**Kick-off: navigated surgical robot (arm cart, tracker stand, planning workstation)**

Public hospitals are tendering for a robot that holds a tool guide on a planned path during bone and brain surgery. It comes as three wheeled units: a robot arm on a cart, a stand with a tracking camera and a planning workstation. We expect to deliver 100 sets a year. Hospital technicians will service them with hand tools.

**Arm and cart**
- Carry 5 kg at the tool flange, at any angle. Reach at least 700 mm from shoulder to wrist centre.
- Repeat within ±0.1 mm. Move the tool at no more than 250 mm/s beside the patient.
- Tool face to ISO 9409-1-50-4-M6.
- The base, wheels included, fits a floor space of 650 by 650 mm and stands firm while the arm works.
- The arm goes under a sterile drape, so no cables outside. It is wiped with disinfectant: IP54.
- If mains or controller fails, the arm stays where it is. One person can then move it off the patient by hand and wheel the cart away.

**Tracker stand**
- The camera is set by hand over at least 200 mm of height and stays there.

**Workstation**
- For a standing user, with a 22-inch monitor on a VESA 100 mount. It bears 250 N from someone leaning on its front edge.

**All units**
- Pass a 900 mm doorway, 2.0 m high. The set weighs no more than 320 kg.
- 230 V, 1,200 W for the set. A stop button on both the cart and the workstation.
- IEC 60601-1, including standing on a 10° slope and a push of 15% of the unit's weight (150 N at most) at 1.5 m, or at its top if lower.

We are a small builder of medical machines. We can't commission hardened moulds for this product, and a handful of fitters does all the assembly.

---

**1. What the loads ask**

The arm is worst off when it is stretched out level. With 935 mm from shoulder to flange, the payload alone asks 5 × 9.81 × 0.935 = 46 N m. The arm's own weight roughly doubles that, so I design the shoulder for about 100 N m, an estimate until the first arm is weighed.

±0.1 mm at 935 mm is the other hard figure. A planetary gear with 3 arc minutes of play would move the tool by 0.8 mm, so ordinary gearboxes are out.

**2. An arm of three two-axis modules**

A guide needs free position and free angle, so the arm has six axes. Six separate joint cases would double the housings and add seams. I put two drives at right angles into each of three castings, for shoulder, elbow and wrist. The upper arm is 380 mm and the forearm 420 mm, which gives 800 mm to the wrist centre.

The upper arm lies beside the shoulder and elbow modules, and the forearm cranks over beside the wrist, so the joints can fold far back. The links and housings are sand-cast A356. A closed hollow link can't be milled in one piece, and a sand pattern suits 100 a year.

**3. Strain wave drives, sized joint by joint**

| Joints | Gear size | Rated / peak | Load on the harder-worked joint |
|---|---|---|---|
| Base, shoulder | 25 | 87 / 204 N m | about 100 N m |
| Elbow, forearm roll | 20 | 52 / 107 N m | payload 27 N m, plus about 20 of own weight |
| Wrist, tool roll | 14 | 10 / 36 N m | payload 6.6 N m |

- A size 20 gear at the shoulder would have almost nothing left above the static load.
- Size 25 carries 100 N m at half its peak. That is over its rating at 2,000 rpm, but under the 140 N m it may carry on average. A bigger gear would thicken the shoulder and load the cart's feet further. At 250 mm/s and full reach the gear's input turns at only 258 rpm, so its life is (87 / 100)³ × 2,000 / 258 = 5 times the catalogue's.
- The motor gives 1.4 N m × 101 = 141 N m, or about 106 after gear losses.
- The brake holds 2.5 × 101 = 252 N m.
- Each output has its own 19-bit encoder: 2π × 935 / 2¹⁹ = 0.011 mm at the tool.

The drive's housings, plates and flanges are turned from aluminium, and its rotor shafts from 42CrMo4 with ground journals.

**4. Cables through the joints**

The drape rules out outside cables, so every drive is hollow. The power and bus cables with their sleeves take 9.2 mm of a 12 mm bore, and thinner ones take 7.0 mm of 8 mm at the wrist. Twist needs length. Ten turns of 34 mm in the forearm hold 1.07 m of cable, and a slack turn under the arm plate serves the base.

One type of drive board serves all three modules, with its sockets facing a removable cap.

**5. A cart that stops being a trolley**

Braked casters have play in their swivels. Four electric feet of 1,000 N each therefore lift the cart, which weighs roughly 1,500 N. The corners belong to the casters, because the floor space is limited, so the feet stand at the middle of the front and of both sides, and 122 mm behind the centre.

That diamond is narrower than a square. Steel plates low in the base help: the three upper ones are 240 × 185 × 20 mm, 7 kg each. The feet stop just after they lift the cart, so the casters hang barely clear and act as outriggers.

The arm's forces run through a 15 mm plate, four 40 mm box posts and a 20 mm chassis, all welded. The shells carry none of it.

**6. Stopping, and letting go**

A stop opens the brake supply at once and the 48 V motor supply 0.3 s later, so the motors hold until the brakes bite.

A counterweight would make the arm light by hand, but 100 N m at 0.3 m needs 34 kg on the shoulder. Instead, two guarded buttons put the brakes on a battery converter, and they open only while the button at the tool is pressed. With all brakes open, the hand carries up to 100 / 0.935 = 107 N, plus the drives' friction on the way up, which is heavy for one person at full reach. The base's brake therefore has a line of its own, and the first button opens it alone: once the instrument is drawn out of the guide, the arm swings sideways off the patient with no weight on the hand. The second button adds the other brakes. If the controller is dead, a spanner screws the foot pads up by 10 mm and the cart is back on its casters.

**7. A camera that stays put**

The column is 70 × 6 mm aluminium tube. A 350 mm boom and a 262 mm sloping arm carry the camera. Friction alone would have to hold the whole camera, so a 400 N gas spring with a lever of about 15 mm when the arm slopes down by 35° gives 5.9 N m. Disc springs clamp each tilting pivot with 1 kN for about 6 N m of friction.

Both lenses sit on one 60 × 40 mm box tube, so handling the shell doesn't move one against the other.

A push of 15% at 1.5 m needs 225 mm from the centre of mass to the tipping line. Casters 165 mm out would miss that by 77 mm with their wheels turned inward, even before the boom swings out. They therefore stand 310 mm out both ways, on four arms of the base.

**8. A workstation that can be leaned on**

The housing is thin plastic, so a 60 × 40 × 4 mm steel post carries the tray. 250 N at the front edge, 360 mm ahead of the post, gives 90 N m and about 15 MPa at the post's cable holes. A 10 mm aluminium plate spreads the load under the tray.

A push at the monitor's top edge needs 202 mm to the tipping line. Casters 200 mm from the middle would leave about 174 mm with their wheels turned inward, so they stand 250 mm out both ways.

**9. Covers without hardened moulds**

- Most large covers are vacuum-formed ABS, 3 mm thick, with draft and generous edges.
- Small caps are printed in resin; the plastic grips, the door and the trim are printed in PETG.
- Flat covers, chassis and ballast are laser-cut.

**10. Bought parts**

Gears, motors, brakes, encoders, feet, casters, supplies, isolation transformers, tracking optics, gas spring, computer and monitor.

**Making**

1. Cast, machine and paint the housings and links.
2. Turn the drive parts. In the motor housings, the rear bearing's seat and the outside are cut in one setting.
3. Weld and paint the cart and workstation frames.
4. Form and trim the shells, then bond in their ribs, hooks and lugs.

**Assembly**

1. Build and run in each drive on the bench, then screw two drives and a board into each module.
2. Fit ballast, transformer, feet and casters to the cart, then its base cover, skirt and top cover, because the arm's foot stands in the top cover's collar.
3. Join the arm from foot to tool, threading the cables at each joint. Close the caps and bolt the arm down.
4. Slide in the loaded shelves, then fit the front and side shells and the rear panel.
5. Build the stand from the base up and set its friction.
6. Build the workstation with its heavy units lowest.
7. Calibrate, then test stops, earth leakage and tipping.

For service, ten screws free the cart's rear panel. The side shells then lift off their hooks, and four more screws free the front.

**Check against the brief**

- Payload 5 kg: to be tested. The estimated 100 N m lies above the shoulder gear's rating, as said, and only about 6 N m below what its motor gives. At the wrist, the load's centre may lie only a few centimetres beyond the flange. The arm must be weighed and the shoulder's load worked out again, with a stronger motor if the margin is gone. The buyer must still tell us where the load's centre lies.
- Reach: met, 800 mm.
- Repeatability: to be tested.
- 250 mm/s: left to a limit in the controller, to be tested.
- Tool face: met, four M6 on a 50 mm circle, with a 63 mm spigot and a 31.5 mm bore.
- Floor space: met, about 590 mm with all wheels swung out.
- Standing firm: missed. An estimate with the loaded arm level leaves 70 N m in hand. About 80 N pressed down on the tool at full reach would rock the cart. This is the price of the diamond, and it is too high over a patient: the feet must move outward within the 650 mm, as far as the greatest force on the tool asks, which has to be worked out. That costs a wider chassis and new lower covers, and new cabinet covers too if the feet's tall cases no longer fit inside.
- No outside cables: met. IP54: to be tested, once the arm's caps have gaskets, which aren't in the model yet.
- Holding and hand release: designed in, to be tested. The first step swings the arm aside with no weight on the hand; the second still puts up to 107 N in it. If one person can't hold that safely, the shoulder needs a balancing spring before release. The swing keeps the tool at one height, so its way past the patient's body must be checked too.
- Camera height: met, 262 × (sin 55° + sin 5°) = 237 mm. Staying put: to be tested.
- Leaning on the workstation: met for the post: three times the 15 MPa, for the notch effect of the holes, is 45 MPa against 235 for S235. The tray's plastic edge, which stands up to 41 mm ahead of the plate, is to be tested. Monitor mount: met, four holes 100 mm apart each way. Standing user: the work surface is 925 mm high and the monitor's middle 1,187 mm, to be tried by users.
- Doorway: met, about 735 mm at the widest, which is the stand with its wheels swung out, and 1.78 m with the arm straight up.
- Mass: to be weighed with the cart's wider base. As drawn, the set comes to an estimated 258 kg, or about 293 kg in a fuller count with all ballast. The cart's wider base may add no more than the 27 kg that this leaves.
- Power: 840 W of cart supplies and 200 W for the computer make about 1,150 W with losses. To be measured.
- Stop buttons: met, one on the back of the cart's console and one on the left of the workstation's tray.
- 10° slope: to be tested.
- Push test: not shown yet for the stand and the workstation. The stand's casters stand 310 mm out. Less about 60 by which the boom can shift the centre of mass, and 17 for a wheel turned inward, that leaves 233 mm against 225. The workstation's stand 250 mm out. Less 26 for a wheel turned inward, and about 10 by which the centre of mass lies off the middle, that leaves 214 mm against 202. Both margins hang on estimated centres of mass, which must be found by weighing; if they vanish, the casters move further out, for which the doorway has room. The cart fails on its feet: 150 N at shoulder height, 842 mm, is 126 N m against the 70 in hand, so it rocks onto its casters. The wider feet must take this push too, at up to 1.5 m with the arm raised.
- Other clauses of IEC 60601-1: to be tested.

The model below still has the narrow diamond. I won't release the cart until its wider feet are drawn in and tested, nor the stand and the workstation until they have passed their tipping tests.

design.py (build123d, millimetres) builds the pieces and their assembly, and ends with product, the parts list, where each made piece names the folder of its shop programs. Its other words: bodies: what moves as one, the first standing still; joins: how the copies of a body hold; joints: a tree, each at 0 in the pose drawn; stops: copies that meet at the end of a range; loops: pins that close a linkage; couples: gears, screws, belts and cables; cables: drawn only; order: each copy with the way it comes from, and how far; show: about six seconds of the product at work; yearly: how many are made in a year; spec: the ratings, loads, sizes and flows of such a product; drives: what moves each axis; tools: tool points with their payload. Part 1 of 5:

FILE: design.py
"""Navigated surgical robot: a six-axis arm on its cart, a tracker stand and a planning workstation."""
import math
from bisect import bisect
from collections import defaultdict, namedtuple
from functools import cache
from itertools import accumulate

from build123d import *


# ---------------------------------------------------------------- shop standards
PITCH = {2.5: 0.45, 3: 0.5, 4: 0.7, 5: 0.8, 6: 1, 8: 1.25, 10: 1.5, 12: 1.75}
CLEAR = {2.5: 2.9, 3: 3.4, 4: 4.5, 5: 5.5, 6: 6.6, 8: 9, 10: 11, 12: 13.5}
HEAD = {2.5: 4.5, 3: 5.5, 4: 7, 5: 8.5, 6: 10, 8: 13, 10: 16}  # ISO 4762
HEAD_ROOM = {2.5: 5, 3: 6, 4: 7.5, 5: 9.5, 6: 11, 8: 14}
KEY = {2.5: 2, 3: 2.5, 4: 3, 5: 4, 6: 5, 8: 6, 10: 8}
PILLARS = {2.5: (5, 4, 6), 4: (7, 6, 9), 5: (8, 6, 12)}  # across flats, stud, depth of the thread
LEAD_IN = 0.4  # chamfer on seats and spigots
PRESS, SLIDE, BOND = 0.02, 0.03, 0.05  # interference, pilot clearance and glue gap, on the diameter
RING_PRESS, SOFT_PRESS = 0.01, 0.08  # interference on a bearing's ring and in a plastic piece
TERMINAL_T, CABLE_HOLE, LOOM_HOLE = 0.8, 16, 22  # tongue of a ring terminal; holes that take a cable bush
SERRATED, NUT_M6, LOCK_NUT = {5: (5.3, 10, 0.6), 6: (6.4, 11, 0.7)}, (6, 10, 5.2), (12, 18, 6)  # DIN 6798 A, pressed flat; ISO 4032; ISO 4035
WALL = 3  # vacuum-formed ABS, after thinning
GLUE_LINE, TRIM_PLAY = 0.1, 0.08  # a formed shell's trimmed edge stands back by its play

# ---------------------------------------------------------------- the arm
SHOULDER_AT = Vector(0, -81, 842)
FOOT_TO_SHOULDER, UPPER_ARM, FOREARM, WRIST_TO_FLANGE = 220, 380, 420, 135
UPPER_ARM_LEAN, FOREARM_LEAN, TOOL_LEAN = 38, -60, -142  # from upright, toward the rear
PAYLOAD = 5
CASE_FLANGE, FRONT_PLATE, TAIL_CAP, TAIL_ROOM = 5, 3, 11, 6
WAVE_WASHER, PILOT_HEIGHT, FLANGE_LIP, FLANGE_GRIP = 1.2, 4, 1.5, 5
REGISTER, REGISTER_PLAY, GEAR_SCREW_SEAT = 1.8, 0.02, 15.5  # the spigot that centres a reducer on its motor, and the seat of the two screws that keep it there
READER_T, READER_PIN = 1.9, (2.5, 6)  # the encoders' read head, and the pin that clocks it


class Drive:
    """One size of joint drive. z runs along the axis toward the output; z = 0 is the seat of the reducer."""

    def __init__(s, **sizes):
        s.__dict__.update(sizes)
        s.stack_top = -FRONT_PLATE - 1 - s.coil
        s.stack_end = s.stack_top - s.stack
        s.wall_in = s.stack_end - s.coil - 1.5
        s.wall_out = s.wall_in - s.bearing[2] - 1
        s.hub_end = s.wall_out + 0.3  # the seat of the brake's hub runs on into the rear bearing, so that the hub stops on the inner ring
        s.brake_end = s.wall_out - s.brake_len
        s.end = s.brake_end - TAIL_CAP
        s.face = s.out + s.flange
        s.cam = s.out - s.spline_w + 0.5
        s.hub_seat = s.bearing[0] - s.step  # bore of the wave generator and of the brake's hub
        s.ring_seat = s.bearing[0] - 3 * s.step
        s.flat = s.ring_seat / 2 + 0.05  # the flat that drives both, from the axis
        s.reader = s.encoder + 2
        s.hat = s.pitch / 2 + 6  # radius of the register in the flexspline's flange
        s.nose = s.out + s.nose_seal[2]  # the rotor shaft ends in a seal in the output flange


# Reducer, motor, bearing, brake and encoder sizes of the three drives
LARGE = Drive(size=25, skin=120, od=110, pcd=102, n=12, m=4, length=35, ring=21, out=34, spline=85, spline_w=10, spline_pcd=77, spline_n=16, pitch=63.5,
              flange=11, flange_len=12, pilot=30, link_pcd=54, link_n=6, link_from=30, link_m=6, link_len=16, web=7, dowel=4, dowel_at=0,
              motor=85, stack=13, coil=5.5, gap_d=63, rotor_bore=51, rim=2.2, case=93, bearing=(25, 37, 7), seal=(32, 4), nose_seal=(22, 28, 4), step=1, shaft_bore=18,
              brake=71, brake_len=17, brake_pcd=63, brake_m=3, brake_screw=30, lead=5.5, encoder=40, tube=(16, 12), tail=(15, 24, 5),
              rated=87, peak=204, motor_nm=1.4, brake_nm=2.5, watts=450, gear_g=(160, 460, 370, 180, 140), motor_g=480, brake_g=380)
MEDIUM = Drive(size=20, skin=99, od=90, pcd=84, n=12, m=3, length=30, ring=20, out=29, spline=70, spline_w=8, spline_pcd=62, spline_n=16, pitch=51,
               flange=9, flange_len=12, pilot=24, link_pcd=38, link_n=6, link_from=30, link_m=5, link_len=16, web=8, dowel=4, dowel_at=0,
               motor=70, stack=10, coil=5, gap_d=51, rotor_bore=40, rim=2, case=77, bearing=(25, 37, 7), seal=(32, 4), nose_seal=(22, 28, 4), step=1, shaft_bore=18,
               brake=60, brake_len=14, brake_pcd=52, brake_m=3, brake_screw=25, lead=4.5, encoder=40, tube=(16, 12), tail=(15, 24, 5),
               rated=52, peak=107, motor_nm=0.75, brake_nm=1.3, watts=240, gear_g=(110, 290, 230, 110, 70), motor_g=260, brake_g=220)
SMALL = Drive(size=14, skin=78, od=70, pcd=64, n=8, m=3, length=30, ring=16.5, out=23.5, spline=50, spline_w=6, spline_pcd=44, spline_n=8, pitch=35.5,
              flange=8, flange_len=10, pilot=20, link_pcd=44, link_n=4, link_from=22.5, link_m=4, link_len=12, web=5, dowel=3, dowel_at=67.5,
              motor=50, stack=8, coil=4, gap_d=35, rotor_bore=26, rim=1.6, case=57, bearing=(17, 26, 5), seal=(23, 3), nose_seal=(15, 21, 3), step=0.5, shaft_bore=13,
              brake=46, brake_len=12, brake_pcd=38, brake_m=2.5, brake_screw=25, lead=3.5, encoder=28, tube=(12, 8), tail=(10, 19, 5),
              rated=10, peak=36, motor_nm=0.25, brake_nm=0.4, watts=80, gear_g=(75, 185, 115, 50, 25), motor_g=110, brake_g=110)
GEAR_RATIO, MOTOR_RPM = 101, 3100  # flexspline held, circular spline turning

# A two-axis module: its barrel lies along y with the output at -y and the cap at +y; its leg lies along +x.
Module = namedtuple("Module", "name drive barrel_seat leg_seat belly end disc round_from blend cap_at cap_slant wall")
SHOULDER = Module("Shoulder", LARGE, 82, 145, 65, 86, 43, 69, 12, 47, 28, 5)
ELBOW = Module("Elbow", MEDIUM, 68, 90, 53, 75, 35, 59, 10, 46, 24, 4.5)
WRIST = Module("Wrist", SMALL, 52, 88, 42.5, 67, 28, 53, 6, 38, 24, 4)
CAP_WALL, CAP_SCREW_IN, CAP_GRIP = 2.5, 7, 4
CAP_LEG_SCREW = {"Shoulder": 59, "Elbow": 45}  # the larger caps have a third screw, so far toward the leg

# Links: x along the link, y0 to y1 along the joint axes, half width, fullness of the section
UPPER_ARM_ROWS = [(0, -148, -86, 58, 4), (63, -148, -88, 54, 4), (127, -148, -89, 51, 4), (190, -145, -87, 48, 4),
                  (253, -139, -82, 46, 4), (317, -130, -76, 46, 4), (380, -126, -72, 47, 4)]
FOREARM_ROWS = [(85, -49.5, 49.5, 49.5, 2), (113, -51, 49.5, 49.5, 2), (141, -58, 47, 49, 2.1), (169, -69, 32, 47, 2.3), (197, -81, 0, 44, 2.4), (225, -90, -27, 41, 2.5),
                (253, -96, -41, 39, 2.6), (281, -99, -48, 37, 2.7), (309, -100, -52, 36, 2.8), (337, -100, -54, 35, 3), (365, -100, -55, 35, 3), (393, -100, -55, 36, 3), (420, -100, -55, 37, 3)]
LINK_WALL = 4.5
# A link's hub: place along the link, seat of the drive, outer face, radius of its opening, of the cap's screws and of the cap
Hub = namedtuple("Hub", "drive x seat face opening screws cap")
SHOULDER_HUB = Hub(LARGE, 0, SHOULDER.barrel_seat, 150, 38, 44, 52)
ELBOW_HUB = Hub(MEDIUM, UPPER_ARM, ELBOW.barrel_seat, 128, 29, 35, 42)
WRIST_HUB = Hub(SMALL, FOREARM, WRIST.barrel_seat, 101, 27, 31, 35.5)
HUB_CAP_HEIGHT = 9
HATCH_AT, HATCH_SLANT, HATCH_CAP, HATCH_OPENING, HATCH_SCREWS, HATCH_SEAT = (175, 6), 46, (46, 37), (40, 28), 32, 1  # slanted cap on the forearm
FOOT_D, FOOT_PCD = 142, 124
FOOT_DOWEL_DEPTH, FOOT_SLOT = 10, (8, 6 + 2 * SLIDE)  # length and width of the second dowel's slot
TOOL_PCD, TOOL_BORE, TOOL_SPIGOT, TOOL_DEPTH, TOOL_TURN = 50, 31.5, 63, 6.5, 35  # ISO 9409-1-50-4-M6

# Drive board. Its sockets face the cap. Seen from there, these serve the leg, and the same again, half a turn round, the barrel.
BOARD_D, BOARD_FLATS, BOARD_HOLE, BOARD_T, BOARD_POSTS, SOCKET_PEG = 72, 60, 16, 2, (9.5, 16.5), Vector(32.1, -5.3)
BOARD_PLUGS = {"motor": (26.5, 0), "encoder": (26, 11), "brake": (27, -11), "power": (20, -19), "bus": (7, -26)}
BOARD_PILLARS, PLUG_HEIGHT, LEAD_LOOP = {"Shoulder": 45, "Elbow": 45, "Wrist": 25}, 15, 30
# Harness: diameters up to the elbow, and on to the wrist; wall of a sleeve; from, to, radius and turns of the coil in the forearm
HARNESS, WRIST_HARNESS, SLEEVE_WALL, FOREARM_COIL = {"power": 4.5, "bus": 3.5}, {"power": 2.8, "bus": 3}, 0.3, ((255, -71), (335, -77), 17, 10)
BASE_LOOP = 80  # half the width of the harness's slack turn under the arm plate, which takes the base's twist

# ---------------------------------------------------------------- wheeled bases
# Caster stems at x, y; lobe radius; half width, front, rear, bow and blend of the body; wheel; underside and thickness of the chassis; top of the cover; its draft and edge
Base = namedtuple("Base", "name x y lobe side front rear bow blend wheel low plate deck draft edge trail_turn")
CART = Base("Cart", 203, 220, 50, 228, -266, 222, 21, 16, 90, 110, 20, 168, 10, 7, 18)
STAND = Base("Stand", 310, 310, 40, 138, -196, 196, 0, 110, 70, 88, 20, 146, 28, 12, 0)
DESK = Base("Desk", 250, 250, 48, 230, -220, 220, 0, 44, 110, 124, 15, 184, 20, 16, 0)
RIM_HEIGHT, CHASSIS_INSET, CASTER_STEM = 15, 9, 12
STAND_AT, STAND_TURN = (-850, -1085, 0), 83
DESK_AT, DESK_TURN = (505, 750, 0), 0

# ---------------------------------------------------------------- arm cart
# Plan of the cabinet at two heights: front corner, middle of the front, bulge of the side, rear corner, middle of the rear
Plan = namedtuple("Plan", "z corner front bulge back rear")
LOW_PLAN, HIGH_PLAN = Plan(231, (184, -250), -280, (238, -10), (228, 178), 188), Plan(700, (138, -182), -209, (195, -10), (206, 168), 178)
FRONT_CORNER, REAR_CORNER, SEAM_IN, SHELL_GAP = 14, 30, 13, 1
SKIRT_TOP, SKIRT_TAPER, LOBE_TOP, FOOT_BOX_LOW = 243, 19, 150, 62
TOP_COVER_RIM, CART_DECK, RIDGE, CONSOLE_SEAM = 575, 668, (64, 702), 138
STOP_Z, BUTTON_HOLE, BUTTON_GASKET = 638, 22.5, (22, 30, 1.5)  # the stop button stands on the back of the console, above the handle
INSERT_AT, INSERT_R, INSERT_SLANT, INSERT_END = (3, 160), 82, 16, 158
INSERT_BORDER, LOBE_PAD = (10, 3), (58, 5)  # width and depth of the insert's bevelled border; width and height of the pad on each lobe of the base
BADGE_V, BADGE_R = 298, 38
POST, POST_WALL, POST_X, POST_YS, ARM_PLATE = 40, 5, 110, (-130, 120), 15
ARM_FACE = SHOULDER_AT.Z - FOOT_TO_SHOULDER
# With the loaded arm level, 70 N m are left against rocking on the feet. Each foot stops 1.5 after it has met the floor, so that the casters hang just clear, as outriggers.
LIFTS, LIFT_STROKE, LIFT_PCD, PAD_LOW = [(0, -202), (165, -5), (0, 122), (-165, -5)], 40, 66, 28
LIFT_BODY, LIFT_FLANGE, LIFT_NOSE, PAD_ADJUST = 52, 78, 45, 10  # without power, a spanner screws each pad up by so much, and the cart is back on its casters
# Fixings of the shells. Rib: from z to z, thickness, width of its foot. Hook: from y to y, underside, height, barb. Lug: from x to x, depth.
RIB, RIB_SCREW_ZS, HOOK, HOOK_PLAY = (330, 530, 6, 20), (350, 510), (-210, -180, 430, 12, 8), 0.3
SHELL_LUG, SHELL_SCREW_X, SHELL_SCREW_ZS = (124, 180, 13), 132, (410, 490)
LOOM_X, LOOM_Y, LOOM_CLIP, CLIP_PEG = 76, 152, (30, 24, 6), 5  # a loom on each side of the fan
SHELF_LEVELS, SHELF_SHEET, SHELF_FRONT, SHELF_PLAY = (300, 425, 500), 3, -150, 3
SHELF_LIP, SHELF_EAR, SHELF_SCREW = 17, (62, 122, 12, 32), 22  # depth of the rear flange; its ears from x to x and from depth to depth; depth of their screws
BALLAST, BALLAST_AT, TRANSFORMER, KEEL_INSET = (240, 185, 20), (0, -13), (150, 80), 10
DECK_COLLAR, COLLAR_TRIM, DECK_SEAL, DECK_SEAL_Z = (150.8, 696), 4, (138, 5), 688  # the cover's collar round the arm's foot, across and high
REAR_PANEL_Y, PANEL_SHEET, CART_HANDLE_Z, CART_HANDLE = 175, 3, 548, (220, 62, 20, 40)  # span, reach, bar, bend

# ---------------------------------------------------------------- tracker stand
COLUMN_Y, COLUMN_D, COLUMN_WALL, COLUMN_TOP, COLUMN_CAP = 55, 70, 6, 1683, 20
SHROUD_HALF, SHROUD_SPLIT, SHROUD_FRONT, SHROUD_REAR, SHROUD_NOSE, SHROUD_PEAK, SHROUD_EDGE = 72, 70, -88, 115, 662, 742, 18
SHROUD_PANEL = (4, 15, 480)  # the raised panel low on each side: its height, front and top
COLLAR_HALF, COLLAR_T, COLLAR_LOW, COLLAR_JOINT = 50, 12, 495, 640  # two pieces
COLLAR_CORNER, COLLAR_HOLES = 14, (36, 12, 5)  # radius of the apron's corners; x, y and size of the holes beside the column
STAND_HANDLE_Z, STAND_HANDLE_SLANT, STAND_HANDLE_END, STAND_HANDLE = 604, 40, 15, (150, 165, 35, 8)  # inner width, reach, band, sheet
BOOM, BOOM_W, BOOM_H, BOOM_FLOOR, BOOM_CHANNEL, BOOM_LID, BOOM_WELL, BOOM_EDGE = 350, 46, 42, 20, 33, (39, 2), (50, 5), 3
JOURNAL, BUSH, BUSH_FLANGE, PIVOT_BORE, NECK, SWIVEL, PAN = 20, 23, 1.5, 10, (39, 16), 150, 90
HARD_COAT = 0.03  # hard anodising on the swivels' journals, half of which grows outward
STOP_R, LUG_WIDTH, LUG_ARC, LUG_TOP, LUG_PLAY = 17.3, 4.2, 15, 4, 0.2  # the lug that stops a swivel
KNUCKLE_R, KNUCKLE_W, KNUCKLE_TOP, KNUCKLE_OFFSET, KNUCKLE_BRIDGE, FRICTION_WASHER = 30, 56, 40, 18, 27, 1.5
SPRING_ARM, SPRING_ARM_W, SPRING_ARM_H, SPRING_ARM_END, SPRING_ARM_WALL = 262, 34, 42, 25, 4
LIFT_DROP, LIFT_LIMITS, CAMERA_TILT, TILT_LIMITS = 35, (-5, 55), 14, (-10, 55)
ANCHOR, GAS_PIN = 17, 165
BAR, BAR_H, BAR_SPLIT, BAR_REAR, BAR_FRONT, LENS_SPAN, LENS_D, DISPLAY = 572, 88, 48, 80, 28, 484, 64, (160, 46)
MOUNT_H, MOUNT_PILLAR, BEAM_WEB, BAR_TAPER = 26, 25, 36, 48

# ---------------------------------------------------------------- workstation
DESK_PROFILE = [(-184, 184, 0), (-266, 310, 110), (-168, 728, 68), (205, 760, 95), (205, 262, 90), (172, 184, 0)]  # y, z, radius
DESK_HALF, DESK_BAND, DESK_JOINT, DESK_LEDGE = 187, 143, 88, (21, 3)  # the ledge along each side's rim: its width and step
DESK_WINDOW = [(-84, 290, 22), (174, 272, 8), (174, 622, 8), (-42, 545, 45)]
DOOR_Z, RECESS_STEP, RECESS_DEPTH, DOOR_LOW, DOOR_T, BEZEL_AT = 578, 5.5, 10, -108, 15, 61
DOOR_HINGE, DOOR_SWING, MAGNET, MAGNET_AT, DISC_DRIVE = 120, 100.7, (10, 3), 23, (13, 128, 127)
DISC_DRIVE_PLAY = (0.2, 0.7)  # in its printed sleeve, over its thickness and its width
POWER_AT, PORTS_AT, USB_CUT = -15, -55, (100.4, 10.4, 3)  # behind the door
DESK_POST, DESK_POST_Y, POST_HOLE_ZS = (60, 40, 4), 122, (560, 878)
TRAY_HALF, TRAY_YS, TRAY_LOW, TRAY_SEAM, TRAY_TOP, TRAY_PLATE, TRAY_NOTCH = 200, (-238, 200), 853, 905, 925, 10, (88, 26)
DESK_SHELF_Z, DESK_SHELF_X, DESK_SHELF_YS = 400, 133, (-138, 70)
MONITOR, MONITOR_Y, MONITOR_Z, MONITOR_POST, MONITOR_LEAD, VESA = (530, 318, 34), 78, 1187, (45, 25, 163, 1240), 85, 100
MONITOR_FLAT = (3, 52)  # depth and length of the tilt mount's seat on the post

# ================================================================ features
X, Y, Z = Vector(1, 0, 0), Vector(0, 1, 0), Vector(0, 0, 1)
UP = (Align.CENTER, Align.CENTER, Align.MIN)


def sin(degrees):
    return math.sin(math.radians(degrees))


def cos(degrees):
    return math.cos(math.radians(degrees))


def tan(degrees):
    return math.tan(math.radians(degrees))


def frame(origin, x=X, z=Z):
    return Location(Plane(Vector(origin), x_dir=Vector(x), z_dir=Vector(z)))


def spot(place, *point):
    """A point of a frame, in the frame's parent."""
    return (place * Pos(Vector(*point))).position


def heading(place, *way):
    return spot(place, *way) - place.position


def circle_of(d, count, z, start=0):
    return [Vector(d / 2 * cos(start + k * 360 / count), d / 2 * sin(start + k * 360 / count), z) for k in range(count)]


def corners(x, ys, z=0):
    return [Vector(side * x, y, z) for y in ys for side in (-1, 1)]


class Bore(namedtuple("Bore", "at way d depth kind pitch", defaults=("through", None))):
    """A hole from at, along way. kind: through, blind, flat (a counterbore), sunk (countersunk to twice its size), ream, ream blind, tap, tap blind."""

    def within(self, place):
        return self._replace(at=spot(place, self.at), way=heading(place, self.way))

    @property
    def lead(self):
        return self.pitch or PITCH[self.d]

    @property
    def drill(self):
        """Diameter and full depth of the drill that opens it."""
        if self.kind.startswith("tap"):
            return round(self.d - self.lead + 0.001, 2 if self.d < 3.5 else 1), self.depth + (2.5 * self.lead if "blind" in self.kind else 0)
        if self.kind.startswith("ream"):
            return round(self.d - (0.2 if self.d < 13 else 0.5), 1), self.depth + (1 if "blind" in self.kind else 0)
        return self.d, self.depth


def bores(points, way, d, depth, kind="through", pitch=None):
    return [Bore(Vector(p), Vector(way), d, depth, kind, pitch) for p in points]


def within(place, holes):
    return [hole.within(place) for hole in holes]


def drilled(holes):
    """Cuts the holes from the part that is being built."""
    tools = []
    for hole in holes:
        d, depth = hole.drill
        mouth = [(hole.d + 0.01, -0.01), (hole.d / 2, hole.d / 2)] if hole.kind == "sunk" else [(hole.d / 2, -0.01)]
        line = [(0, -0.01), *mouth, (hole.d / 2, hole.depth)]
        if "blind" in hole.kind:
            line += [(d / 2, hole.depth), (d / 2, depth)] * (d < hole.d) + [(0, depth + 0.3 * d)]
        else:
            line += [(0, hole.depth)]
        tools.append(Plane(hole.at, z_dir=hole.way).location * spun(line))
    add(tools, mode=Mode.SUBTRACT)


def broken(profile):
    """A profile (r, z[, chamfer]) with its chamfers drawn out."""
    out = []
    for before, here, after in zip(profile[-1:] + profile, profile, profile[1:] + profile[:1]):
        if len(here) == 2:
            out.append(tuple(here))
            continue
        for other in (before, after):
            step = here[2] / math.dist(here[:2], other[:2])
            out.append((here[0] + (other[0] - here[0]) * step, here[1] + (other[1] - here[1]) * step))
    return out


def half_section(profile):
    return Face(Wire.make_polygon([(r, 0, z) for r, z in broken(profile)]))


def spun(profile):
    return Solid.revolve(half_section(profile), 360, Axis.Z)


def turned(profile, holes=()):
    with BuildPart() as part:
        revolve(half_section(profile), Axis.Z)
        if holes:
            drilled(holes)
    return part.part


def sleeve(bore, outside, z0, z1, edge=0.0):
    cut = (edge,) * bool(edge)
    return [(bore / 2, z0, *cut * bool(bore)), (outside / 2, z0, *cut), (outside / 2, z1, *cut), (bore / 2, z1, *cut * bool(bore))]


def rounded_outline(points):
    """A face through corners (x, y, radius)."""
    with BuildSketch(mode=Mode.PRIVATE) as sketch:
        add(Face(Wire.make_polygon([p[:2] for p in points])))
        for x, y, r in points:
            if r:
                fillet(sketch.vertices().sort_by_distance((x, y, 0))[0], r)
    face = sketch.sketch.face()
    return face if face.normal_at().Z > 0 else -face


def both_sides(points):
    return points + [(-x, y, r) for x, y, r in points[::-1] if x]


def oblong(w, h, r, x=0, y=0):
    return rounded_outline([(x + a * w / 2, y + b * h / 2, r) for a, b in ((-1, -1), (1, -1), (1, 1), (-1, 1))])


def disc(d, x=0, y=0):
    return Face(Wire.make_circle(d / 2, Plane((x, y, 0))))


def grown(face, by, z=0):
    wire = face.outer_wire().offset_2d(by, kind=Kind.INTERSECTION) if abs(by) > 1e-6 else face.outer_wire()
    return Face(wire).moved(Pos(0, 0, z))


def prism(face, z0, z1):
    return Solid.extrude(face.moved(Pos(0, 0, z0)), Vector(0, 0, z1 - z0))


def arc_slot(radius, width, a0, a1):
    with BuildSketch(mode=Mode.PRIVATE) as slot:
        SlotArc(Edge.make_circle(radius, start_angle=a0, end_angle=a1), width)
    return slot.sketch.face()


# ---------------------------------------------------------------- standard parts
@cache
def make_cap_screw(m, length):
    """ISO 4762"""
    with BuildPart() as screw:
        revolve(half_section([(0, -length), (m / 2, -length, 0.12 * m), (m / 2, 0), (HEAD[m] / 2, 0), (HEAD[m] / 2, m, 0.09 * m), (0, m)]), Axis.Z)
        with BuildSketch(Plane.XY.offset(m)):
            RegularPolygon(KEY[m] / 2, 6, major_radius=False)
        extrude(amount=-0.55 * m, mode=Mode.SUBTRACT)
    return screw.part


@cache
def make_sunk_screw(m, length):
    """ISO 10642"""
    with BuildPart() as screw:
        revolve(half_section([(0, -length), (m / 2, -length, 0.12 * m), (m / 2, -0.62 * m), (1.12 * m, 0), (0, 0)]), Axis.Z)
        with BuildSketch():
            RegularPolygon(0.31 * m, 6, major_radius=False)
        extrude(amount=-0.37 * m, mode=Mode.SUBTRACT)
    return screw.part


@cache
def make_cable_bush(hole):
    """Its flange stands on z = 0, and it is pushed into a hole below. Its slit closes there and isn't drawn"""
    r = (hole + SOFT_PRESS) / 2
    return turned([(r - 1.5, -6, 0.4), (r, -6, 0.4), (r, 0), (r + 2, 0), (r + 2, 1.5, 0.5), (r - 1.5, 1.5, 0.5)])


@cache
def make_ring_terminal(m):
    """Its barrel lies along +x."""
    with BuildPart() as terminal:
        extrude(disc(SERRATED[m][1]), TERMINAL_T)
        extrude(oblong(10, 4, 0, 6), TERMINAL_T)
        with Locations(frame((9, 0, 2.5), Y, X)):
            Cylinder(2.4, 11, align=UP)
        Hole(SERRATED[m][0] / 2)
    return terminal.part


@cache
def make_nut(m, across, height):
    with BuildPart() as nut:
        with BuildSketch():
            RegularPolygon(across / 2, 6, major_radius=False)
            Circle(m / 2, mode=Mode.SUBTRACT)
        extrude(amount=height)
    return nut.part


@cache
def make_pillar(m, length):
    """A hexagon standoff on z = 0, with a stud below and a thread in its top."""
    across, stud, depth = PILLARS[m]
    with BuildPart() as pillar:
        with BuildSketch():
            RegularPolygon(across / 2, 6, major_radius=False)
        extrude(amount=length)
        with Locations((0, 0, -stud)):
            Cylinder(m / 2, stud, align=UP)
        with Locations((0, 0, length)):
            Hole(m / 2, depth)
    return pillar.part


@cache
def make_dowel(d, length):
    """ISO 2338, or ISO 8734 where it is hardened"""
    return turned(sleeve(0, d, 0, length, 0.3))


@cache
def make_ring(bore, outside, height):
    return turned(sleeve(bore, outside, 0, height))


@cache
def make_insert():
    return turned(sleeve(4, 5, -8, 0))


@cache
def make_bearing_ring(bore, outside, width, inner):
    r = (bore + 0.32 * (outside - bore)) / 2 + 0.2 * (not inner)
    track = [(r, width / 2 - 1), (r + 0.9, width / 2), (r, width / 2 + 1)]
    return turned([(bore / 2, width), (bore / 2, 0), (r, 0), *track, (r, width)] if inner else [(outside / 2, width, 0.3), (outside / 2, 0, 0.3), (r, 0), *track, (r, width)])

# ================================================================ joint drives
# ---------------------------------------------------------------- bought: strain wave gear, motor, brake, encoder
def reducer_screws(s, z):
    return circle_of(s.pcd, s.n, z, 180 / s.n)


def gear_screws(s, z):
    return circle_of(s.pcd, 2, z)


def spline_screws(s, z):
    return circle_of(s.spline_pcd, s.spline_n, z)


def link_screws(s, z):
    return circle_of(s.link_pcd, s.link_n, z, s.link_from)


def dowel_spot(s, z):
    return circle_of(s.link_pcd, 1, z, s.dowel_at)


def brake_screws(s, z):
    return circle_of(s.brake_pcd, 3, z, 90)


def lead_way(s, z):
    return circle_of(s.brake_pcd, 1, z, 30)


def encoder_way(s, z):
    return circle_of(s.tail[1] + 7, 1, z, 90)


def reader_pin(s, z):
    return circle_of(s.tail[1] + 6, 1, z, 270)


def board_posts(z):
    x, y = BOARD_POSTS
    return corners(x, (-y, y), z)


@cache
def make_flexspline(s):
    r, under = s.pitch / 2, REGISTER + 0.4
    profile = [(s.hat, 0), (s.od / 2, 0), (s.od / 2, 3), (r + 1, 3), (r, 4), (r, s.out - 1), (r - 0.8, s.out - 1), (r - 0.8, 3.6), (r + 0.6, under), (s.hat, under)]
    return turned(profile, bores(reducer_screws(s, 3), -Z, CLEAR[s.m], 3) + bores(gear_screws(s, 3), -Z, CLEAR[3], 3))


def roller_track(s, r):
    mid = (3 + s.ring) / 2
    return [(r, mid - 2.5), (r + 1.5, mid), (r, mid + 2.5)]


@cache
def make_roller_outer_ring(s):
    r = s.spline / 2 + 1.05
    profile = [(r, 3), (s.od / 2, 3), (s.od / 2, s.ring, 0.5), (r, s.ring), *roller_track(s, r)[::-1]]
    keepers = bores(gear_screws(s, s.ring), -Z, CLEAR[3], s.ring) + bores(gear_screws(s, s.ring), -Z, HEAD[3] + 1, s.ring - GEAR_SCREW_SEAT, "flat")
    return turned(profile, bores(reducer_screws(s, s.ring), -Z, CLEAR[s.m], s.ring) + keepers)


@cache
def make_roller_inner_ring(s):
    r, top = s.spline / 2 + 1, s.out - s.spline_w
    return turned([(s.pitch / 2 + 2, 4), (r, 4), *roller_track(s, r), (r, top), (s.pitch / 2 + 2, top)])


@cache
def make_circular_spline(s):
    return turned(sleeve(s.pitch + 0.3, s.spline, s.out - s.spline_w, s.out, 0.3), bores(spline_screws(s, s.out), -Z, s.m, s.spline_w))


def bore_flat(s, z0, z1):
    """What a hub that is bored to order keeps standing for the shaft's flat."""
    return prism(disc(s.hub_seat + 1) & oblong(4, s.hub_seat, 0, s.flat + SLIDE + 2), z0, z1)


@cache
def make_wave_generator(s):
    r, z0, z1, ball = s.pitch / 2 - 0.95, s.cam, s.out - 1, 0.07 * s.pitch
    with BuildPart() as cam:
        revolve(half_section([(s.hub_seat / 2, z0), (r, z0), (r, z1), (r - 1, z1), (r - 1, z1 - 2), (r - 1 - ball, z1 - 2), (r - 1 - ball, z1), (s.hub_seat / 2, z1)]), Axis.Z)
        add(bore_flat(s, z0, z1))
        with Locations((0, 0, z1 - 2)), PolarLocations(r - 1 - ball / 2, 15):  # the thin bearing's balls
            Cylinder(0.42 * ball, 1.5, align=UP)
    return cam.part


@cache
def make_stator(s):
    with BuildPart() as stator:
        revolve(half_section(sleeve(s.gap_d, s.motor, s.stack_end, s.stack_top)), Axis.Z)
        with Locations((0, 0, s.stack_end)), PolarLocations(s.gap_d / 2, 18):
            Box(2.4, 1.2, s.stack, align=UP, mode=Mode.SUBTRACT)
    return stator.part


@cache
def make_end_winding(s):
    return turned(sleeve(s.gap_d + 2.6, s.motor - 2 * s.rim - 1.6, 0, s.coil, 0.25 * s.coil))


@cache
def make_rotor_magnets(s):
    with BuildPart() as rotor:
        revolve(half_section(sleeve(s.rotor_bore, s.gap_d - 1.2, s.stack_end - 2, s.stack_top + 2)), Axis.Z)
        with Locations((0, 0, s.stack_end - 2)), PolarLocations(s.gap_d / 2 - 0.6, 20):
            Box(4, 0.6, s.stack + 4, align=UP, mode=Mode.SUBTRACT)
    return rotor.part


@cache
def make_brake_body(s):
    """Friction plate, armature and coil body, with the room for the disc between them."""
    r, room, z = s.bearing[0] / 2 + 3.5, s.brake_pcd / 2 - s.lead / 2 - 1, s.wall_out
    profile = [(r, s.brake_end), (s.brake / 2, s.brake_end, 0.5), (s.brake / 2, z), (r, z), (r, z - 1.5), (room, z - 1.5), (room, z - 4.2), (r, z - 4.2)]
    return turned(profile, bores(brake_screws(s, z), -Z, CLEAR[s.brake_m], s.brake_len) + bores(lead_way(s, z), -Z, s.lead, s.brake_len))


def brake_square(s, play=0.0):
    across = s.hub_seat + 3 + play
    return disc(s.bearing[0] + 5 + play) & oblong(across, across, 0)


@cache
def make_brake_hub(s):
    """Its turned nose shuts the rear bearing's inner ring in against the shaft's collar."""
    z0, z1 = s.wall_out - 6.5, s.wall_out
    with BuildPart() as hub:
        add(prism(brake_square(s), z0, z1 - 0.5))
        add(prism(brake_square(s) & disc(s.bearing[0] + 2.4), z0, z1))
        add(prism(disc(s.hub_seat), z0, z1), mode=Mode.SUBTRACT)
        add(bore_flat(s, z0, z1))
    return hub.part


@cache
def make_brake_disc(s):
    """It slides on the square hub, so that the armature clamps both its faces."""
    z0, z1 = s.wall_out - 4.05, s.wall_out - 1.65
    with BuildPart() as rotor:
        add(prism(disc(s.brake_pcd - s.lead - 3.2), z0, z1))
        add(prism(brake_square(s, 2 * SLIDE), z0, z1), mode=Mode.SUBTRACT)
    return rotor.part


@cache
def make_motor_ring(s):
    """z = 0 is the brake's rear face."""
    bore, r = s.ring_seat / 2, s.encoder / 2
    return turned([(bore, -1.5), (0.75 * r, -1.5), (0.75 * r, -3.5), (r, -3.5), (r, -0.5), (bore + 2, -0.5), (bore + 2, 4), (bore, 4)])


@cache
def make_output_ring(s):
    bore, r = s.tail[0] / 2, 0.75 * s.encoder / 2 - 0.7
    return turned([(bore, -TAIL_ROOM), (bore + 1.3, -TAIL_ROOM), (bore + 1.3, -3.5), (r, -3.5), (r, -2), (bore, -2)])


@cache
def make_encoder_reader(s):
    return turned(sleeve(s.tail[0] + 6, s.reader, -TAIL_ROOM, READER_T - TAIL_ROOM), bores(reader_pin(s, -TAIL_ROOM), Z, READER_PIN[0] + 2 * BOND, READER_T))


@cache
def make_wave_washer(s):
    return make_ring(s.bearing[1] - 5, s.bearing[1] - 0.4, WAVE_WASHER)


@cache
def make_lip_seal(shaft, outside, width):
    r = shaft / 2
    return turned([(r + 0.8, 0), (outside / 2, 0), (outside / 2, width), (outside / 2 - 0.8, width), (outside / 2 - 0.8, 1), (r + 1.5, 1), (r + 0.9, width - 0.4), (r - 0.1, width - 0.8)])


# ---------------------------------------------------------------- made: the turned pieces of a drive
def motor_housing_profile(s):
    """The rear bearing is shut in between the shoulder and the brake's plate, and takes the wave generator's thrust both ways."""
    c, seat = LEAD_IN, (s.bearing[1] - RING_PRESS) / 2
    return [(seat, s.wall_out, c), (s.case / 2 - SLIDE / 2, s.wall_out, 1), (s.case / 2 - SLIDE / 2, -CASE_FLANGE), (s.od / 2 + PRESS, -CASE_FLANGE, c), (s.od / 2 + PRESS, 0, c),
            (s.motor / 2 + 1.5, 0, c), (s.motor / 2 + 1.5, -FRONT_PLATE), (s.motor / 2 + BOND / 2, -FRONT_PLATE, c), (s.motor / 2 + BOND / 2, s.stack_end), (s.motor / 2 - s.rim + 0.4, s.stack_end),
            (s.motor / 2 - s.rim + 0.4, s.wall_in), (seat - 2, s.wall_in), (seat - 2, s.wall_in - 1), (seat, s.wall_in - 1)]


def motor_housing_holes(s):
    wall = s.wall_in - s.wall_out
    return (bores(reducer_screws(s, 0), -Z, CLEAR[s.m] + 0.1, CASE_FLANGE) + bores(brake_screws(s, s.wall_out), Z, s.brake_m, wall, "tap")
            + bores(lead_way(s, s.wall_out), Z, s.lead, wall) + bores(gear_screws(s, 0), -Z, 3, CASE_FLANGE, "tap"))


@cache
def make_motor_housing(s):
    return turned(motor_housing_profile(s), motor_housing_holes(s))


def seal_z(s):
    return -FRONT_PLATE + s.bearing[2] + WAVE_WASHER + 1


def front_plate_profile(s):
    c, seat, top = LEAD_IN, s.bearing[1] / 2, seal_z(s) + s.seal[1] + 0.5
    rim, spigot = s.motor / 2 + 1.5 - SLIDE / 2, s.hat - REGISTER_PLAY / 2
    return [(seat, -FRONT_PLATE, c), (rim, -FRONT_PLATE, c), (rim, 0), (spigot, 0), (spigot, REGISTER, 0.3), (seat + 2.5, REGISTER), (seat + 2.5, top, c),
            (s.seal[0] / 2, top, c), (s.seal[0] / 2, seal_z(s) - 1), (seat, seal_z(s) - 1)]


@cache
def make_front_plate(s):
    return turned(front_plate_profile(s))


def rotor_journals(s):
    """The ground seats of the two bearings and of the nose's seal: diameter, from, to."""
    return [(s.bearing[0] + RING_PRESS, *span) for span in ((s.hub_end, s.wall_in - 1), (-FRONT_PLATE, s.cam))] + [(s.nose_seal[0], s.out - 1, s.nose)]


def rotor_shaft_profile(s, stock=0.0):
    c, r, rotor, collar = 0.3, s.shaft_bore / 2, (s.rotor_bore - SLIDE) / 2, s.bearing[0] / 2 + 1.3
    ring, hub = (s.ring_seat - SLIDE) / 2, (s.hub_seat - SLIDE) / 2
    rear, front, (root, tip) = ([(d / 2 + stock, z) for z in span] for d, *span in rotor_journals(s))
    return [(r, s.brake_end - 1.5), (ring, s.brake_end - 1.5, c), (ring, s.brake_end + 4), (hub, s.brake_end + 4), (hub, s.hub_end), *rear, (collar, s.wall_in - 1), (collar, s.stack_end - 2),
            (rotor, s.stack_end - 2, c), (rotor, s.stack_top + 2), (rotor + 1, s.stack_top + 2), (rotor + 1, s.stack_top + 3.5), (collar, s.stack_top + 3.5), (collar, -FRONT_PLATE), *front,
            (hub, s.cam), (hub, s.out - 1, c), root, (*tip, 0.5 + stock), (r, s.nose)]


@cache
def make_rotor_shaft(s):
    with BuildPart() as shaft:
        revolve(half_section(rotor_shaft_profile(s)), Axis.Z)
        add([prism(oblong(4, s.hub_seat, 0, s.flat + 2), *span) for span in ((s.brake_end, s.hub_end), (s.cam, s.out))], mode=Mode.SUBTRACT)
    return shaft.part


def tail_cap_profile(s):
    """The read head's pilot is bored in one setting with the bearing's seat."""
    c, seat, room = LEAD_IN, (s.tail[1] - RING_PRESS) / 2, s.encoder / 2 + (2 if s is not SMALL else 1.5)
    pilot, floor = (s.reader + BOND) / 2, s.brake_end - TAIL_ROOM
    return [(seat, s.end, c), (s.brake / 2, s.end, c), (s.brake / 2, s.brake_end, c), (room, s.brake_end, c), (room, floor + READER_T + 1), (pilot, floor + READER_T), (pilot, floor), (seat, floor)]


def brake_screw_seat(s):
    return s.wall_out + 2 * s.brake_m - 0.5 - s.brake_screw


def tail_cap_holes(s):
    plate = TAIL_CAP if s is SMALL else TAIL_CAP - TAIL_ROOM
    return (bores(brake_screws(s, s.end), Z, CLEAR[s.brake_m], TAIL_CAP) + bores(brake_screws(s, s.end), Z, HEAD_ROOM[s.brake_m], brake_screw_seat(s) - s.end, "flat")
            + bores(lead_way(s, s.end), Z, s.lead, TAIL_CAP) + bores(encoder_way(s, s.end), Z, 3, TAIL_CAP - TAIL_ROOM) + bores(board_posts(s.end), Z, 2.5, plate, "tap")
            + bores(reader_pin(s, s.end), Z, READER_PIN[0] - PRESS, TAIL_CAP - TAIL_ROOM, "ream"))


@cache
def make_tail_cap(s):
    return turned(tail_cap_profile(s), tail_cap_holes(s))


def output_flange_profile(s):
    c, r, top, pilot = LEAD_IN, s.spline / 2 + 2, s.face + PILOT_HEIGHT, s.pilot / 2 - SLIDE / 2
    seal = [(s.tail[0] / 2, s.nose + 0.5, 0.2), (s.nose_seal[1] / 2, s.nose + 0.5), (s.nose_seal[1] / 2, s.out, c)]
    return [*seal, (s.spline / 2 + SLIDE / 2, s.out), (s.spline / 2 + SLIDE / 2, s.out - FLANGE_LIP, c), (r, s.out - FLANGE_LIP), (r, s.face, c), (pilot, s.face), (pilot, top, c),
            (s.tail[0] / 2, top, c)]


def output_flange_holes(s):
    return (bores(spline_screws(s, s.face), -Z, CLEAR[s.m], s.flange) + bores(spline_screws(s, s.face), -Z, HEAD_ROOM[s.m], s.flange - flange_grip(s), "flat")
            + bores(link_screws(s, s.face), -Z, s.link_m, s.flange, "tap") + bores(dowel_spot(s, s.face), -Z, s.dowel - PRESS, s.flange, "ream"))


def flange_grip(s):
    return min(FLANGE_GRIP, s.flange - s.m - 0.5)


@cache
def make_output_flange(s):
    return turned(output_flange_profile(s), output_flange_holes(s))


def cable_tube_profile(s):
    c, r, seat, top = 0.3, s.tube[1] / 2, (s.tail[0] - SLIDE) / 2, s.face + PILOT_HEIGHT
    return [(r, s.end, 0.5), (seat, s.end, c), (seat, s.brake_end - 2), (s.tube[0] / 2, s.brake_end - 2), (s.tube[0] / 2, s.nose + 0.5), (seat, s.nose + 0.5), (seat, top, c), (r, top, 0.5)]


@cache
def make_cable_tube(s):
    return turned(cable_tube_profile(s))


def seam_ring_profile(s):
    return sleeve(s.od + 2 * PRESS - SOFT_PRESS, s.skin + 0.6, -CASE_FLANGE, 0.5, LEAD_IN)


@cache
def make_seam_ring(s):
    return turned(seam_ring_profile(s))


def board_outline():
    with BuildSketch() as outline:
        Circle(BOARD_D / 2)
        Rectangle(BOARD_D, BOARD_FLATS, mode=Mode.INTERSECT)
        Circle(BOARD_HOLE / 2, mode=Mode.SUBTRACT)
    return outline.sketch


@cache
def make_drive_board():
    with BuildPart() as board:
        extrude(board_outline(), BOARD_T)
        drilled(bores(board_posts(0), Z, 2.7, BOARD_T) + bores([SOCKET_PEG, -SOCKET_PEG], Z, 1.8, BOARD_T))
    return board.part


# ================================================================ module housings and their caps
def barrel_frame(seat, x=0):
    return frame((x, -seat, 0), X, -Y)


def leg_frame(seat):
    return frame((seat, 0, 0), Y, X)


def cap_plane(m):
    normal = Vector(-sin(m.cap_slant), cos(m.cap_slant), 0)
    return Plane((0, m.cap_at, 0), Z.cross(normal), normal)


@cache
def barrel(m, inset=0.0):
    """The barrel, swelling from the seam to its belly and closed by a flat disc."""
    r, belly, y0 = m.drive.skin / 2 - inset, m.belly - inset, -m.barrel_seat - 4
    end, shoulder = (m.disc - inset / 3, m.end - inset), (belly - 2, m.round_from - inset / 3)
    with BuildPart() as body:
        with BuildSketch():
            with BuildLine():
                swell = ThreePointArc((r - 0.8, y0), (belly, 0.2 * m.end), shoulder)
                nose = TangentArc(shoulder, (shoulder[0] - 3, shoulder[1] + 5.5), tangent=swell % 1)
                TangentArc(nose @ 1, end, tangent=(Vector(end) - nose @ 1).normalized().rotate(Axis.Z, -9))
                Polyline(end, (0, end[1]), (0, y0), (r - 0.8, y0))
            make_face()
        revolve(axis=Axis.Y)
    return body.part


@cache
def module_skin(m):
    with BuildPart() as skin:
        add(barrel(m))
        with Locations(frame((0, 0, 0), -Y, X)):
            Cylinder(m.drive.skin / 2, m.leg_seat + 4, align=UP)
        fillet([e for e in skin.edges() if e.geom_type == GeomType.BSPLINE], m.blend)
    return skin.part


def cap_screws(m):
    plane = cap_plane(m)
    across = [plane.origin + Z * side * (m.belly - CAP_SCREW_IN) for side in (-1, 1)]
    return across + ([plane.origin - plane.x_dir * CAP_LEG_SCREW[m.name]] if m.name in CAP_LEG_SCREW else [])


def cap_posts(m, z0, z1):
    """Bosses for the cap's screws, run into the wall."""
    posts = []
    for at in cap_screws(m):
        out = (at - cap_plane(m).origin).normalized()
        posts.append(Plane(at, out, cap_plane(m).z_dir).location * prism(rounded_outline([(-4.5, -4.5, 4.4), (14, -6.5, 0), (14, 6.5, 0), (-4.5, 4.5, 4.4)]), z0, z1))
    return posts


@cache
def module_room(m, stock=0.0):
    """The hollow of a module. Each mouth narrows to the seat of a motor housing."""
    s, inner = m.drive, m.drive.skin / 2 - m.wall
    bore, thread = s.case / 2 - stock, -(s.length - s.ring) - 6
    with BuildPart() as room:
        add(barrel(m, m.wall))
        add(leg_frame(m.leg_seat) * spun(sleeve(0, 2 * inner, -m.leg_seat, 0)))
        for place in (barrel_frame(m.barrel_seat), leg_frame(m.leg_seat)):
            add(place * spun([(0, 30), (0, thread), (s.case / 2 + 3, thread), (inner + 4, thread - 4), (inner + 4, 30)]), mode=Mode.SUBTRACT)
        for place in (barrel_frame(m.barrel_seat), leg_frame(m.leg_seat)):
            add(place * spun(sleeve(0, 2 * bore, thread - 2, 40)))
        add(cap_posts(m, -13, 1 + stock), mode=Mode.SUBTRACT)
    return room.part


def module_holes(m):
    s = m.drive
    mouth = bores(reducer_screws(s, -CASE_FLANGE), -Z, s.m, s.length - s.ring - CASE_FLANGE + 1.5, "tap blind")
    return within(barrel_frame(m.barrel_seat), mouth), within(leg_frame(m.leg_seat), mouth), bores(cap_screws(m), -cap_plane(m).z_dir, 3, 7.5, "tap blind")


@cache
def make_module_housing(m):
    with BuildPart() as housing:
        add(module_skin(m))
        for plane in (cap_plane(m), Plane(barrel_frame(m.barrel_seat - CASE_FLANGE)), Plane(leg_frame(m.leg_seat - CASE_FLANGE))):
            split(bisect_by=plane, keep=Keep.BOTTOM)
        add(module_room(m), mode=Mode.SUBTRACT)
        drilled(sum(module_holes(m), []))
    return housing.part


@cache
def make_module_cap(m):
    plane = cap_plane(m)
    with BuildPart() as room:
        add(barrel(m, CAP_WALL))
        add(cap_posts(m, -1, 60), mode=Mode.SUBTRACT)
    with BuildPart() as cap:
        add(barrel(m))
        add(room.part, mode=Mode.SUBTRACT)
        split(bisect_by=plane, keep=Keep.TOP)
        add(frame((0, m.end, 0), X, Y) * spun([(m.disc - 4, 1), (m.disc - 3.5, -0.8), (m.disc - 2, -0.8), (m.disc - 1.5, 1)]), mode=Mode.SUBTRACT)  # groove round the disc
        drilled(bores(cap_screws(m), plane.z_dir, CLEAR[3], CAP_GRIP) + bores([p + plane.z_dir * CAP_GRIP for p in cap_screws(m)], plane.z_dir, HEAD_ROOM[3] + 0.4, 70))
    return cap.part


# ================================================================ links
def section(x, y0, y1, half_width, n, draft):
    """The outline across a link at x. n: 2 is an ellipse, 4 nearly square. Both halves lean in from the parting plane z = 0."""
    y, half, edges = (y0 + y1) / 2, (y1 - y0) / 2, []
    lean, turns = tan(draft) * half_width, [k * math.pi / 400 for k in range(401)]
    rise = [abs(math.sin(t)) ** (2 / n) if 0 < k < 400 else 0 for k, t in enumerate(turns)]
    for high in (half_width, -half_width):
        fine = [Vector(x, y + (half - lean * r) * math.copysign(abs(math.cos(t)) ** (2 / n), math.cos(t)), high * r) for t, r in zip(turns, rise)]
        run = [0, *accumulate((b - a).length for a, b in zip(fine, fine[1:]))]
        spots = [(bisect(run, s := run[-1] * k / 12) - 1, s) for k in range(1, 12)]
        points = [fine[0], *(fine[i] + (fine[i + 1] - fine[i]) * ((s - run[i]) / (run[i + 1] - run[i])) for i, s in spots), fine[-1]]
        ways = [Vector(0, -lean, way * high).normalized() * (run[-1] / 12) for way in (1, -1)]
        edges.append(Edge.make_spline(points, ways, parameters=list(range(13)), scale=False))
    return Wire(edges)


def beam(rows, wall, draft):
    """The smooth body of a link, or with a wall the room inside it."""
    wires = []
    for before, (x, y0, y1, half, n), after in zip(rows[:1] + rows, rows, rows[1:] + rows[-1:]):
        steep = [min(math.hypot(1, (after[k] - before[k]) / (after[0] - before[0])), 1.5) for k in (1, 2)]
        wires.append(section(x, y0 + wall * steep[0], y1 - wall * steep[1], half - wall, n, draft))
    return Solid.make_loft(wires)


def hub_frame(hub):
    return barrel_frame(hub.seat, hub.x)


def hub_skin(hub, stock=0.0):
    r, top = hub.drive.skin / 2, hub.face - hub.seat
    pad = [(hub.cap + 0.5, top + stock)] if stock else []
    return hub_frame(hub) * spun([(0, 1 - stock), (r, 1 - stock), (r, top - 9), (r - 0.6, top - 5.5), (hub.cap + 1, top), *pad, (0, top + stock)])


def socket(s, stock=0.0):
    """What a link leaves free for the reducer, the output flange and its pilot."""
    r, heads = s.od / 2 + 0.75 - stock, s.ring + s.m + 1
    return [(0, -30), (r, -30), (r, heads - stock), (s.spline / 2 + 4 - stock, heads - stock), (s.spline / 2 + 4 - stock, s.face - stock), (s.pilot / 2 - stock, s.face - stock), (s.pilot / 2 - stock, s.face + s.web + 3), (0, s.face + s.web + 3)]


def socket_wall(s):
    """It is one with the hub's skin up to the web, so that no thin fin of the core stands between them."""
    r = s.od / 2 + 0.75
    return sleeve(0, 2 * (r + 4), -5, s.face + s.web - 1)


def screw_pad(s, stock=0.0):
    return sleeve(0, s.link_pcd + HEAD_ROOM[s.link_m] + 1, s.face + 1, s.face + s.web + stock)


def link_holes(s):
    return bores(link_screws(s, s.face), Z, CLEAR[s.link_m], s.web) + bores(dowel_spot(s, s.face), Z, s.dowel + PRESS, s.web, "ream")


def hub_cap_screws(hub):
    return circle_of(2 * hub.screws, 2, hub.face - hub.seat, 90)

def hub_cap_holes(hub):
    return bores(hub_cap_screws(hub), -Z, 3, 5.5, "tap blind")


def hub_room(room, hub, stock):
    """Adds a hub's hollow to a link's: the way for the cables on the cap's side, and the socket on the drive's side."""
    s, place, top = hub.drive, hub_frame(hub), hub.face - hub.seat
    with BuildPart() as hollow:
        add(room)
        add(place * spun([(0, s.face), (s.skin / 2 - LINK_WALL, s.face), (s.skin / 2 - LINK_WALL, top - 10), (hub.opening + 3, top - 5), (hub.opening, top - 5), (hub.opening, top + 30), (0, top + 30)]))
        add(place * spun(socket_wall(s)), mode=Mode.SUBTRACT)
        add(place * spun(screw_pad(s, stock)), mode=Mode.SUBTRACT)
        for at in hub_cap_screws(hub):
            add(place * prism(oblong(8, 16, 3.9, at.X, at.Y + math.copysign(4.5, at.Y)), s.face + 2, top + 31), mode=Mode.SUBTRACT)
        add(place * spun(socket(s, stock)))
    return hollow.part


@cache
def upper_arm_skin(stock=0.0):
    with BuildPart() as skin:
        add(beam(UPPER_ARM_ROWS, 0, 1.5))
        add([hub_skin(hub, stock) for hub in (SHOULDER_HUB, ELBOW_HUB)])
    return skin.part


@cache
def upper_arm_room(stock=0.0):
    return hub_room(hub_room(beam(UPPER_ARM_ROWS, LINK_WALL, 1.5), SHOULDER_HUB, stock), ELBOW_HUB, stock)


def hub_holes(hub):
    return within(hub_frame(hub), link_holes(hub.drive)), within(hub_frame(hub), hub_cap_holes(hub))


@cache
def make_upper_arm():
    with BuildPart() as arm:
        add(upper_arm_skin())
        add(upper_arm_room(), mode=Mode.SUBTRACT)
        drilled([hole for hub in (SHOULDER_HUB, ELBOW_HUB) for side in hub_holes(hub) for hole in side])
    return arm.part


def hatch_plane():
    normal = Vector(cos(HATCH_SLANT), sin(HATCH_SLANT), 0)
    return Plane((*HATCH_AT, 0), Z.cross(normal), normal)


def ellipse(a, b):
    return Face(Wire([Edge.make_ellipse(a, b)]))


def hatch_cut(wall):
    """The slanted face round the cap's seat, which runs out into the forearm's inner side. It has draft both ways."""
    start, bend = (hatch_plane().from_local_coords((u, 0, -HATCH_SEAT)) for u in (85, -58))
    outline = rounded_outline([(start.X, start.Y, 0), (bend.X, bend.Y, 30), (290, -42, 0), (290, start.Y, 0)])
    return Solid.make_loft([grown(outline, wall + abs(z) * tan(1.3), z).outer_wire() for z in (-70, 0, 70)], True)


def hatch_screws():
    return [hatch_plane().origin + Z * side * HATCH_SCREWS for side in (-1, 1)]


@cache
def forearm_skin(stock=0.0):
    with BuildPart() as skin:
        add(beam(FOREARM_ROWS, 0, 0))
        add(hatch_cut(0), mode=Mode.SUBTRACT)
        add(hatch_plane().location * prism(ellipse(*HATCH_CAP), -HATCH_SEAT - 2, stock))
        add(hub_skin(WRIST_HUB, stock))
    return skin.part


@cache
def forearm_room(stock=0.0):
    s, place = MEDIUM, leg_frame(ELBOW.leg_seat)
    with BuildPart() as room:
        add(beam(FOREARM_ROWS, LINK_WALL, 0))
        add(hatch_cut(LINK_WALL + 0.5), mode=Mode.SUBTRACT)
        add(hatch_plane().location * prism(ellipse(*HATCH_OPENING), -LINK_WALL - 6, 30))
        for side in (-1, 1):
            add(hatch_plane().location * prism(oblong(9, 20, 4.4, 0, side * (HATCH_SCREWS + 6.5)), -12, 1 + stock), mode=Mode.SUBTRACT)
        add(place * spun(sleeve(0, 2 * s.skin, -20, s.face + s.web - 1)), mode=Mode.SUBTRACT)
        add(place * spun(screw_pad(s)), mode=Mode.SUBTRACT)
        add(place * spun(socket(s, stock)))
    return hub_room(room.part, WRIST_HUB, stock)


def forearm_holes():
    return within(leg_frame(ELBOW.leg_seat), link_holes(MEDIUM)), bores(hatch_screws(), -hatch_plane().z_dir, 3, 7.5, "tap blind")


@cache
def make_forearm():
    with BuildPart() as arm:
        add(forearm_skin())
        split(bisect_by=Plane(leg_frame(ELBOW.leg_seat + 1)), keep=Keep.TOP)
        add(forearm_room(), mode=Mode.SUBTRACT)
        drilled([hole for side in (*forearm_holes(), *hub_holes(WRIST_HUB)) for hole in side])
    return arm.part


@cache
def make_hub_cap(hub):
    r, h = hub.cap, HUB_CAP_HEIGHT
    screws = circle_of(2 * hub.screws, 2, 0, 90)
    with BuildPart() as cap:
        revolve(half_section([(0, h - 2), (hub.opening - 3, h - 2), (hub.opening - 1, 0), (r, 0), (r - 0.5, 3), (r - 3, h - 2.5), (r - 8, h - 0.4), (r - 11, h), (0, h)]), Axis.Z)
        drilled(bores(screws, Z, CLEAR[3], h) + bores([p + Z * CAP_GRIP for p in screws], Z, HEAD_ROOM[3] + 0.4, h))
    return cap.part


@cache
def make_forearm_cap():
    a, b = HATCH_CAP
    screws = circle_of(2 * HATCH_SCREWS, 2, 0, 90)
    with BuildPart() as cap:
        loft([ellipse(a - inset, b - inset).moved(Pos(0, 0, z)) for inset, z in ((0, 0), (0.4, 2.5), (3, 5), (14, 7))], ruled=True)
        extrude(ellipse(HATCH_OPENING[0] - 4, HATCH_OPENING[1] - 4), 3, mode=Mode.SUBTRACT)
        drilled(bores(screws, Z, CLEAR[3], 8) + bores([p + Z * 2.5 for p in screws], Z, HEAD_ROOM[3] + 0.4, 8))
    return cap.part


# ================================================================ foot and tool end, in the frames of the first and last drive
FOOT_END = FOOT_TO_SHOULDER - SHOULDER.leg_seat
TOOL_END = WRIST_TO_FLANGE - WRIST.leg_seat
TOOL_PORT_Z = SMALL.face + 4.5


def socket_steps(s):
    r, heads = s.od / 2 + 0.75, s.ring + s.m + 1
    return [(s.pilot / 2, s.face, LEAD_IN), (s.spline / 2 + 4, s.face), (s.spline / 2 + 4, heads), (r, heads), (r, 1, LEAD_IN)]


def foot_groove():
    """For the O-ring that keeps spills out of the cart: radius, root, from, to."""
    middle = ARM_FACE + FOOT_END - DECK_SEAL_Z
    return FOOT_D / 2, DECK_SEAL[0] / 2, middle - 3.25, middle + 3.25


@cache
def make_deck_seal():
    bore, cord = DECK_SEAL
    with BuildPart() as ring:
        Torus((bore + cord) / 2, cord / 2)
    return ring.part


def foot_profile():
    s, r = LARGE, FOOT_D / 2
    _, root, z0, z1 = foot_groove()
    return [*socket_steps(s), (r, 1, 2), (r, z0), (root, z0), (root, z1), (r, z1), (r, FOOT_END, 1), (r - 19, FOOT_END, 1), (r - 19, s.face + s.web), (s.pilot / 2, s.face + s.web, LEAD_IN)]


def foot_screws(z):
    return circle_of(FOOT_PCD, 4, z, 45)


def foot_dowels(z):
    return circle_of(FOOT_PCD, 2, z)


def foot_holes():
    return [hole._replace(at=hole.at + Z * LARGE.web, way=-Z) for hole in link_holes(LARGE)] + bores(foot_screws(FOOT_END), -Z, 8, 18, "tap blind") + bores(foot_dowels(FOOT_END)[:1], -Z, 6 + PRESS, FOOT_DOWEL_DEPTH, "ream blind")


def foot_slot():
    """The first dowel places the foot. The second only clocks it, in a slot that points at the first."""
    with BuildSketch(mode=Mode.PRIVATE) as slot:
        with Locations(foot_dowels(0)[1]):
            SlotOverall(*FOOT_SLOT)
    return slot.face()


@cache
def make_arm_foot():
    with BuildPart() as foot:
        revolve(half_section(foot_profile()), Axis.Z)
        drilled(foot_holes())
        add(prism(foot_slot(), FOOT_END - FOOT_DOWEL_DEPTH, FOOT_END), mode=Mode.SUBTRACT)
    return foot.part


def tool_end_profile():
    r, floor = SMALL.skin / 2, TOOL_END - TOOL_DEPTH
    return [*socket_steps(SMALL), (r, 1, 1), (r, floor + 0.5, 0.3), (TOOL_SPIGOT / 2, floor + 0.5), (TOOL_SPIGOT / 2, TOOL_END, LEAD_IN), (TOOL_BORE / 2, TOOL_END, LEAD_IN), (TOOL_BORE / 2, floor), (0, floor),
            (0, floor - 1.5), (SMALL.pilot / 2, floor - 1.5)]


def tool_end_holes():
    s, r, web = SMALL, SMALL.skin / 2, TOOL_END - SMALL.face
    face = (bores(link_screws(s, TOOL_END), -Z, CLEAR[s.link_m], web) + bores(link_screws(s, TOOL_END), -Z, HEAD_ROOM[s.link_m], web - s.web, "flat")
            + bores(circle_of(TOOL_PCD, 4, TOOL_END, 45), -Z, 6, web, "tap") + bores(circle_of(TOOL_PCD, 1, TOOL_END), -Z, 6, 6, "ream blind") + bores(dowel_spot(s, TOOL_END), -Z, s.dowel + PRESS, web, "ream"))
    ports = [hole for at in circle_of(2 * r, 4, TOOL_PORT_Z)[1:3] for way in [(Z * TOOL_PORT_Z - at).normalized()] for hole in (Bore(at, way, 8, 6, "tap blind", 1), Bore(at, way, 4, r - s.pilot / 2 + 0.5))]
    return face, ports
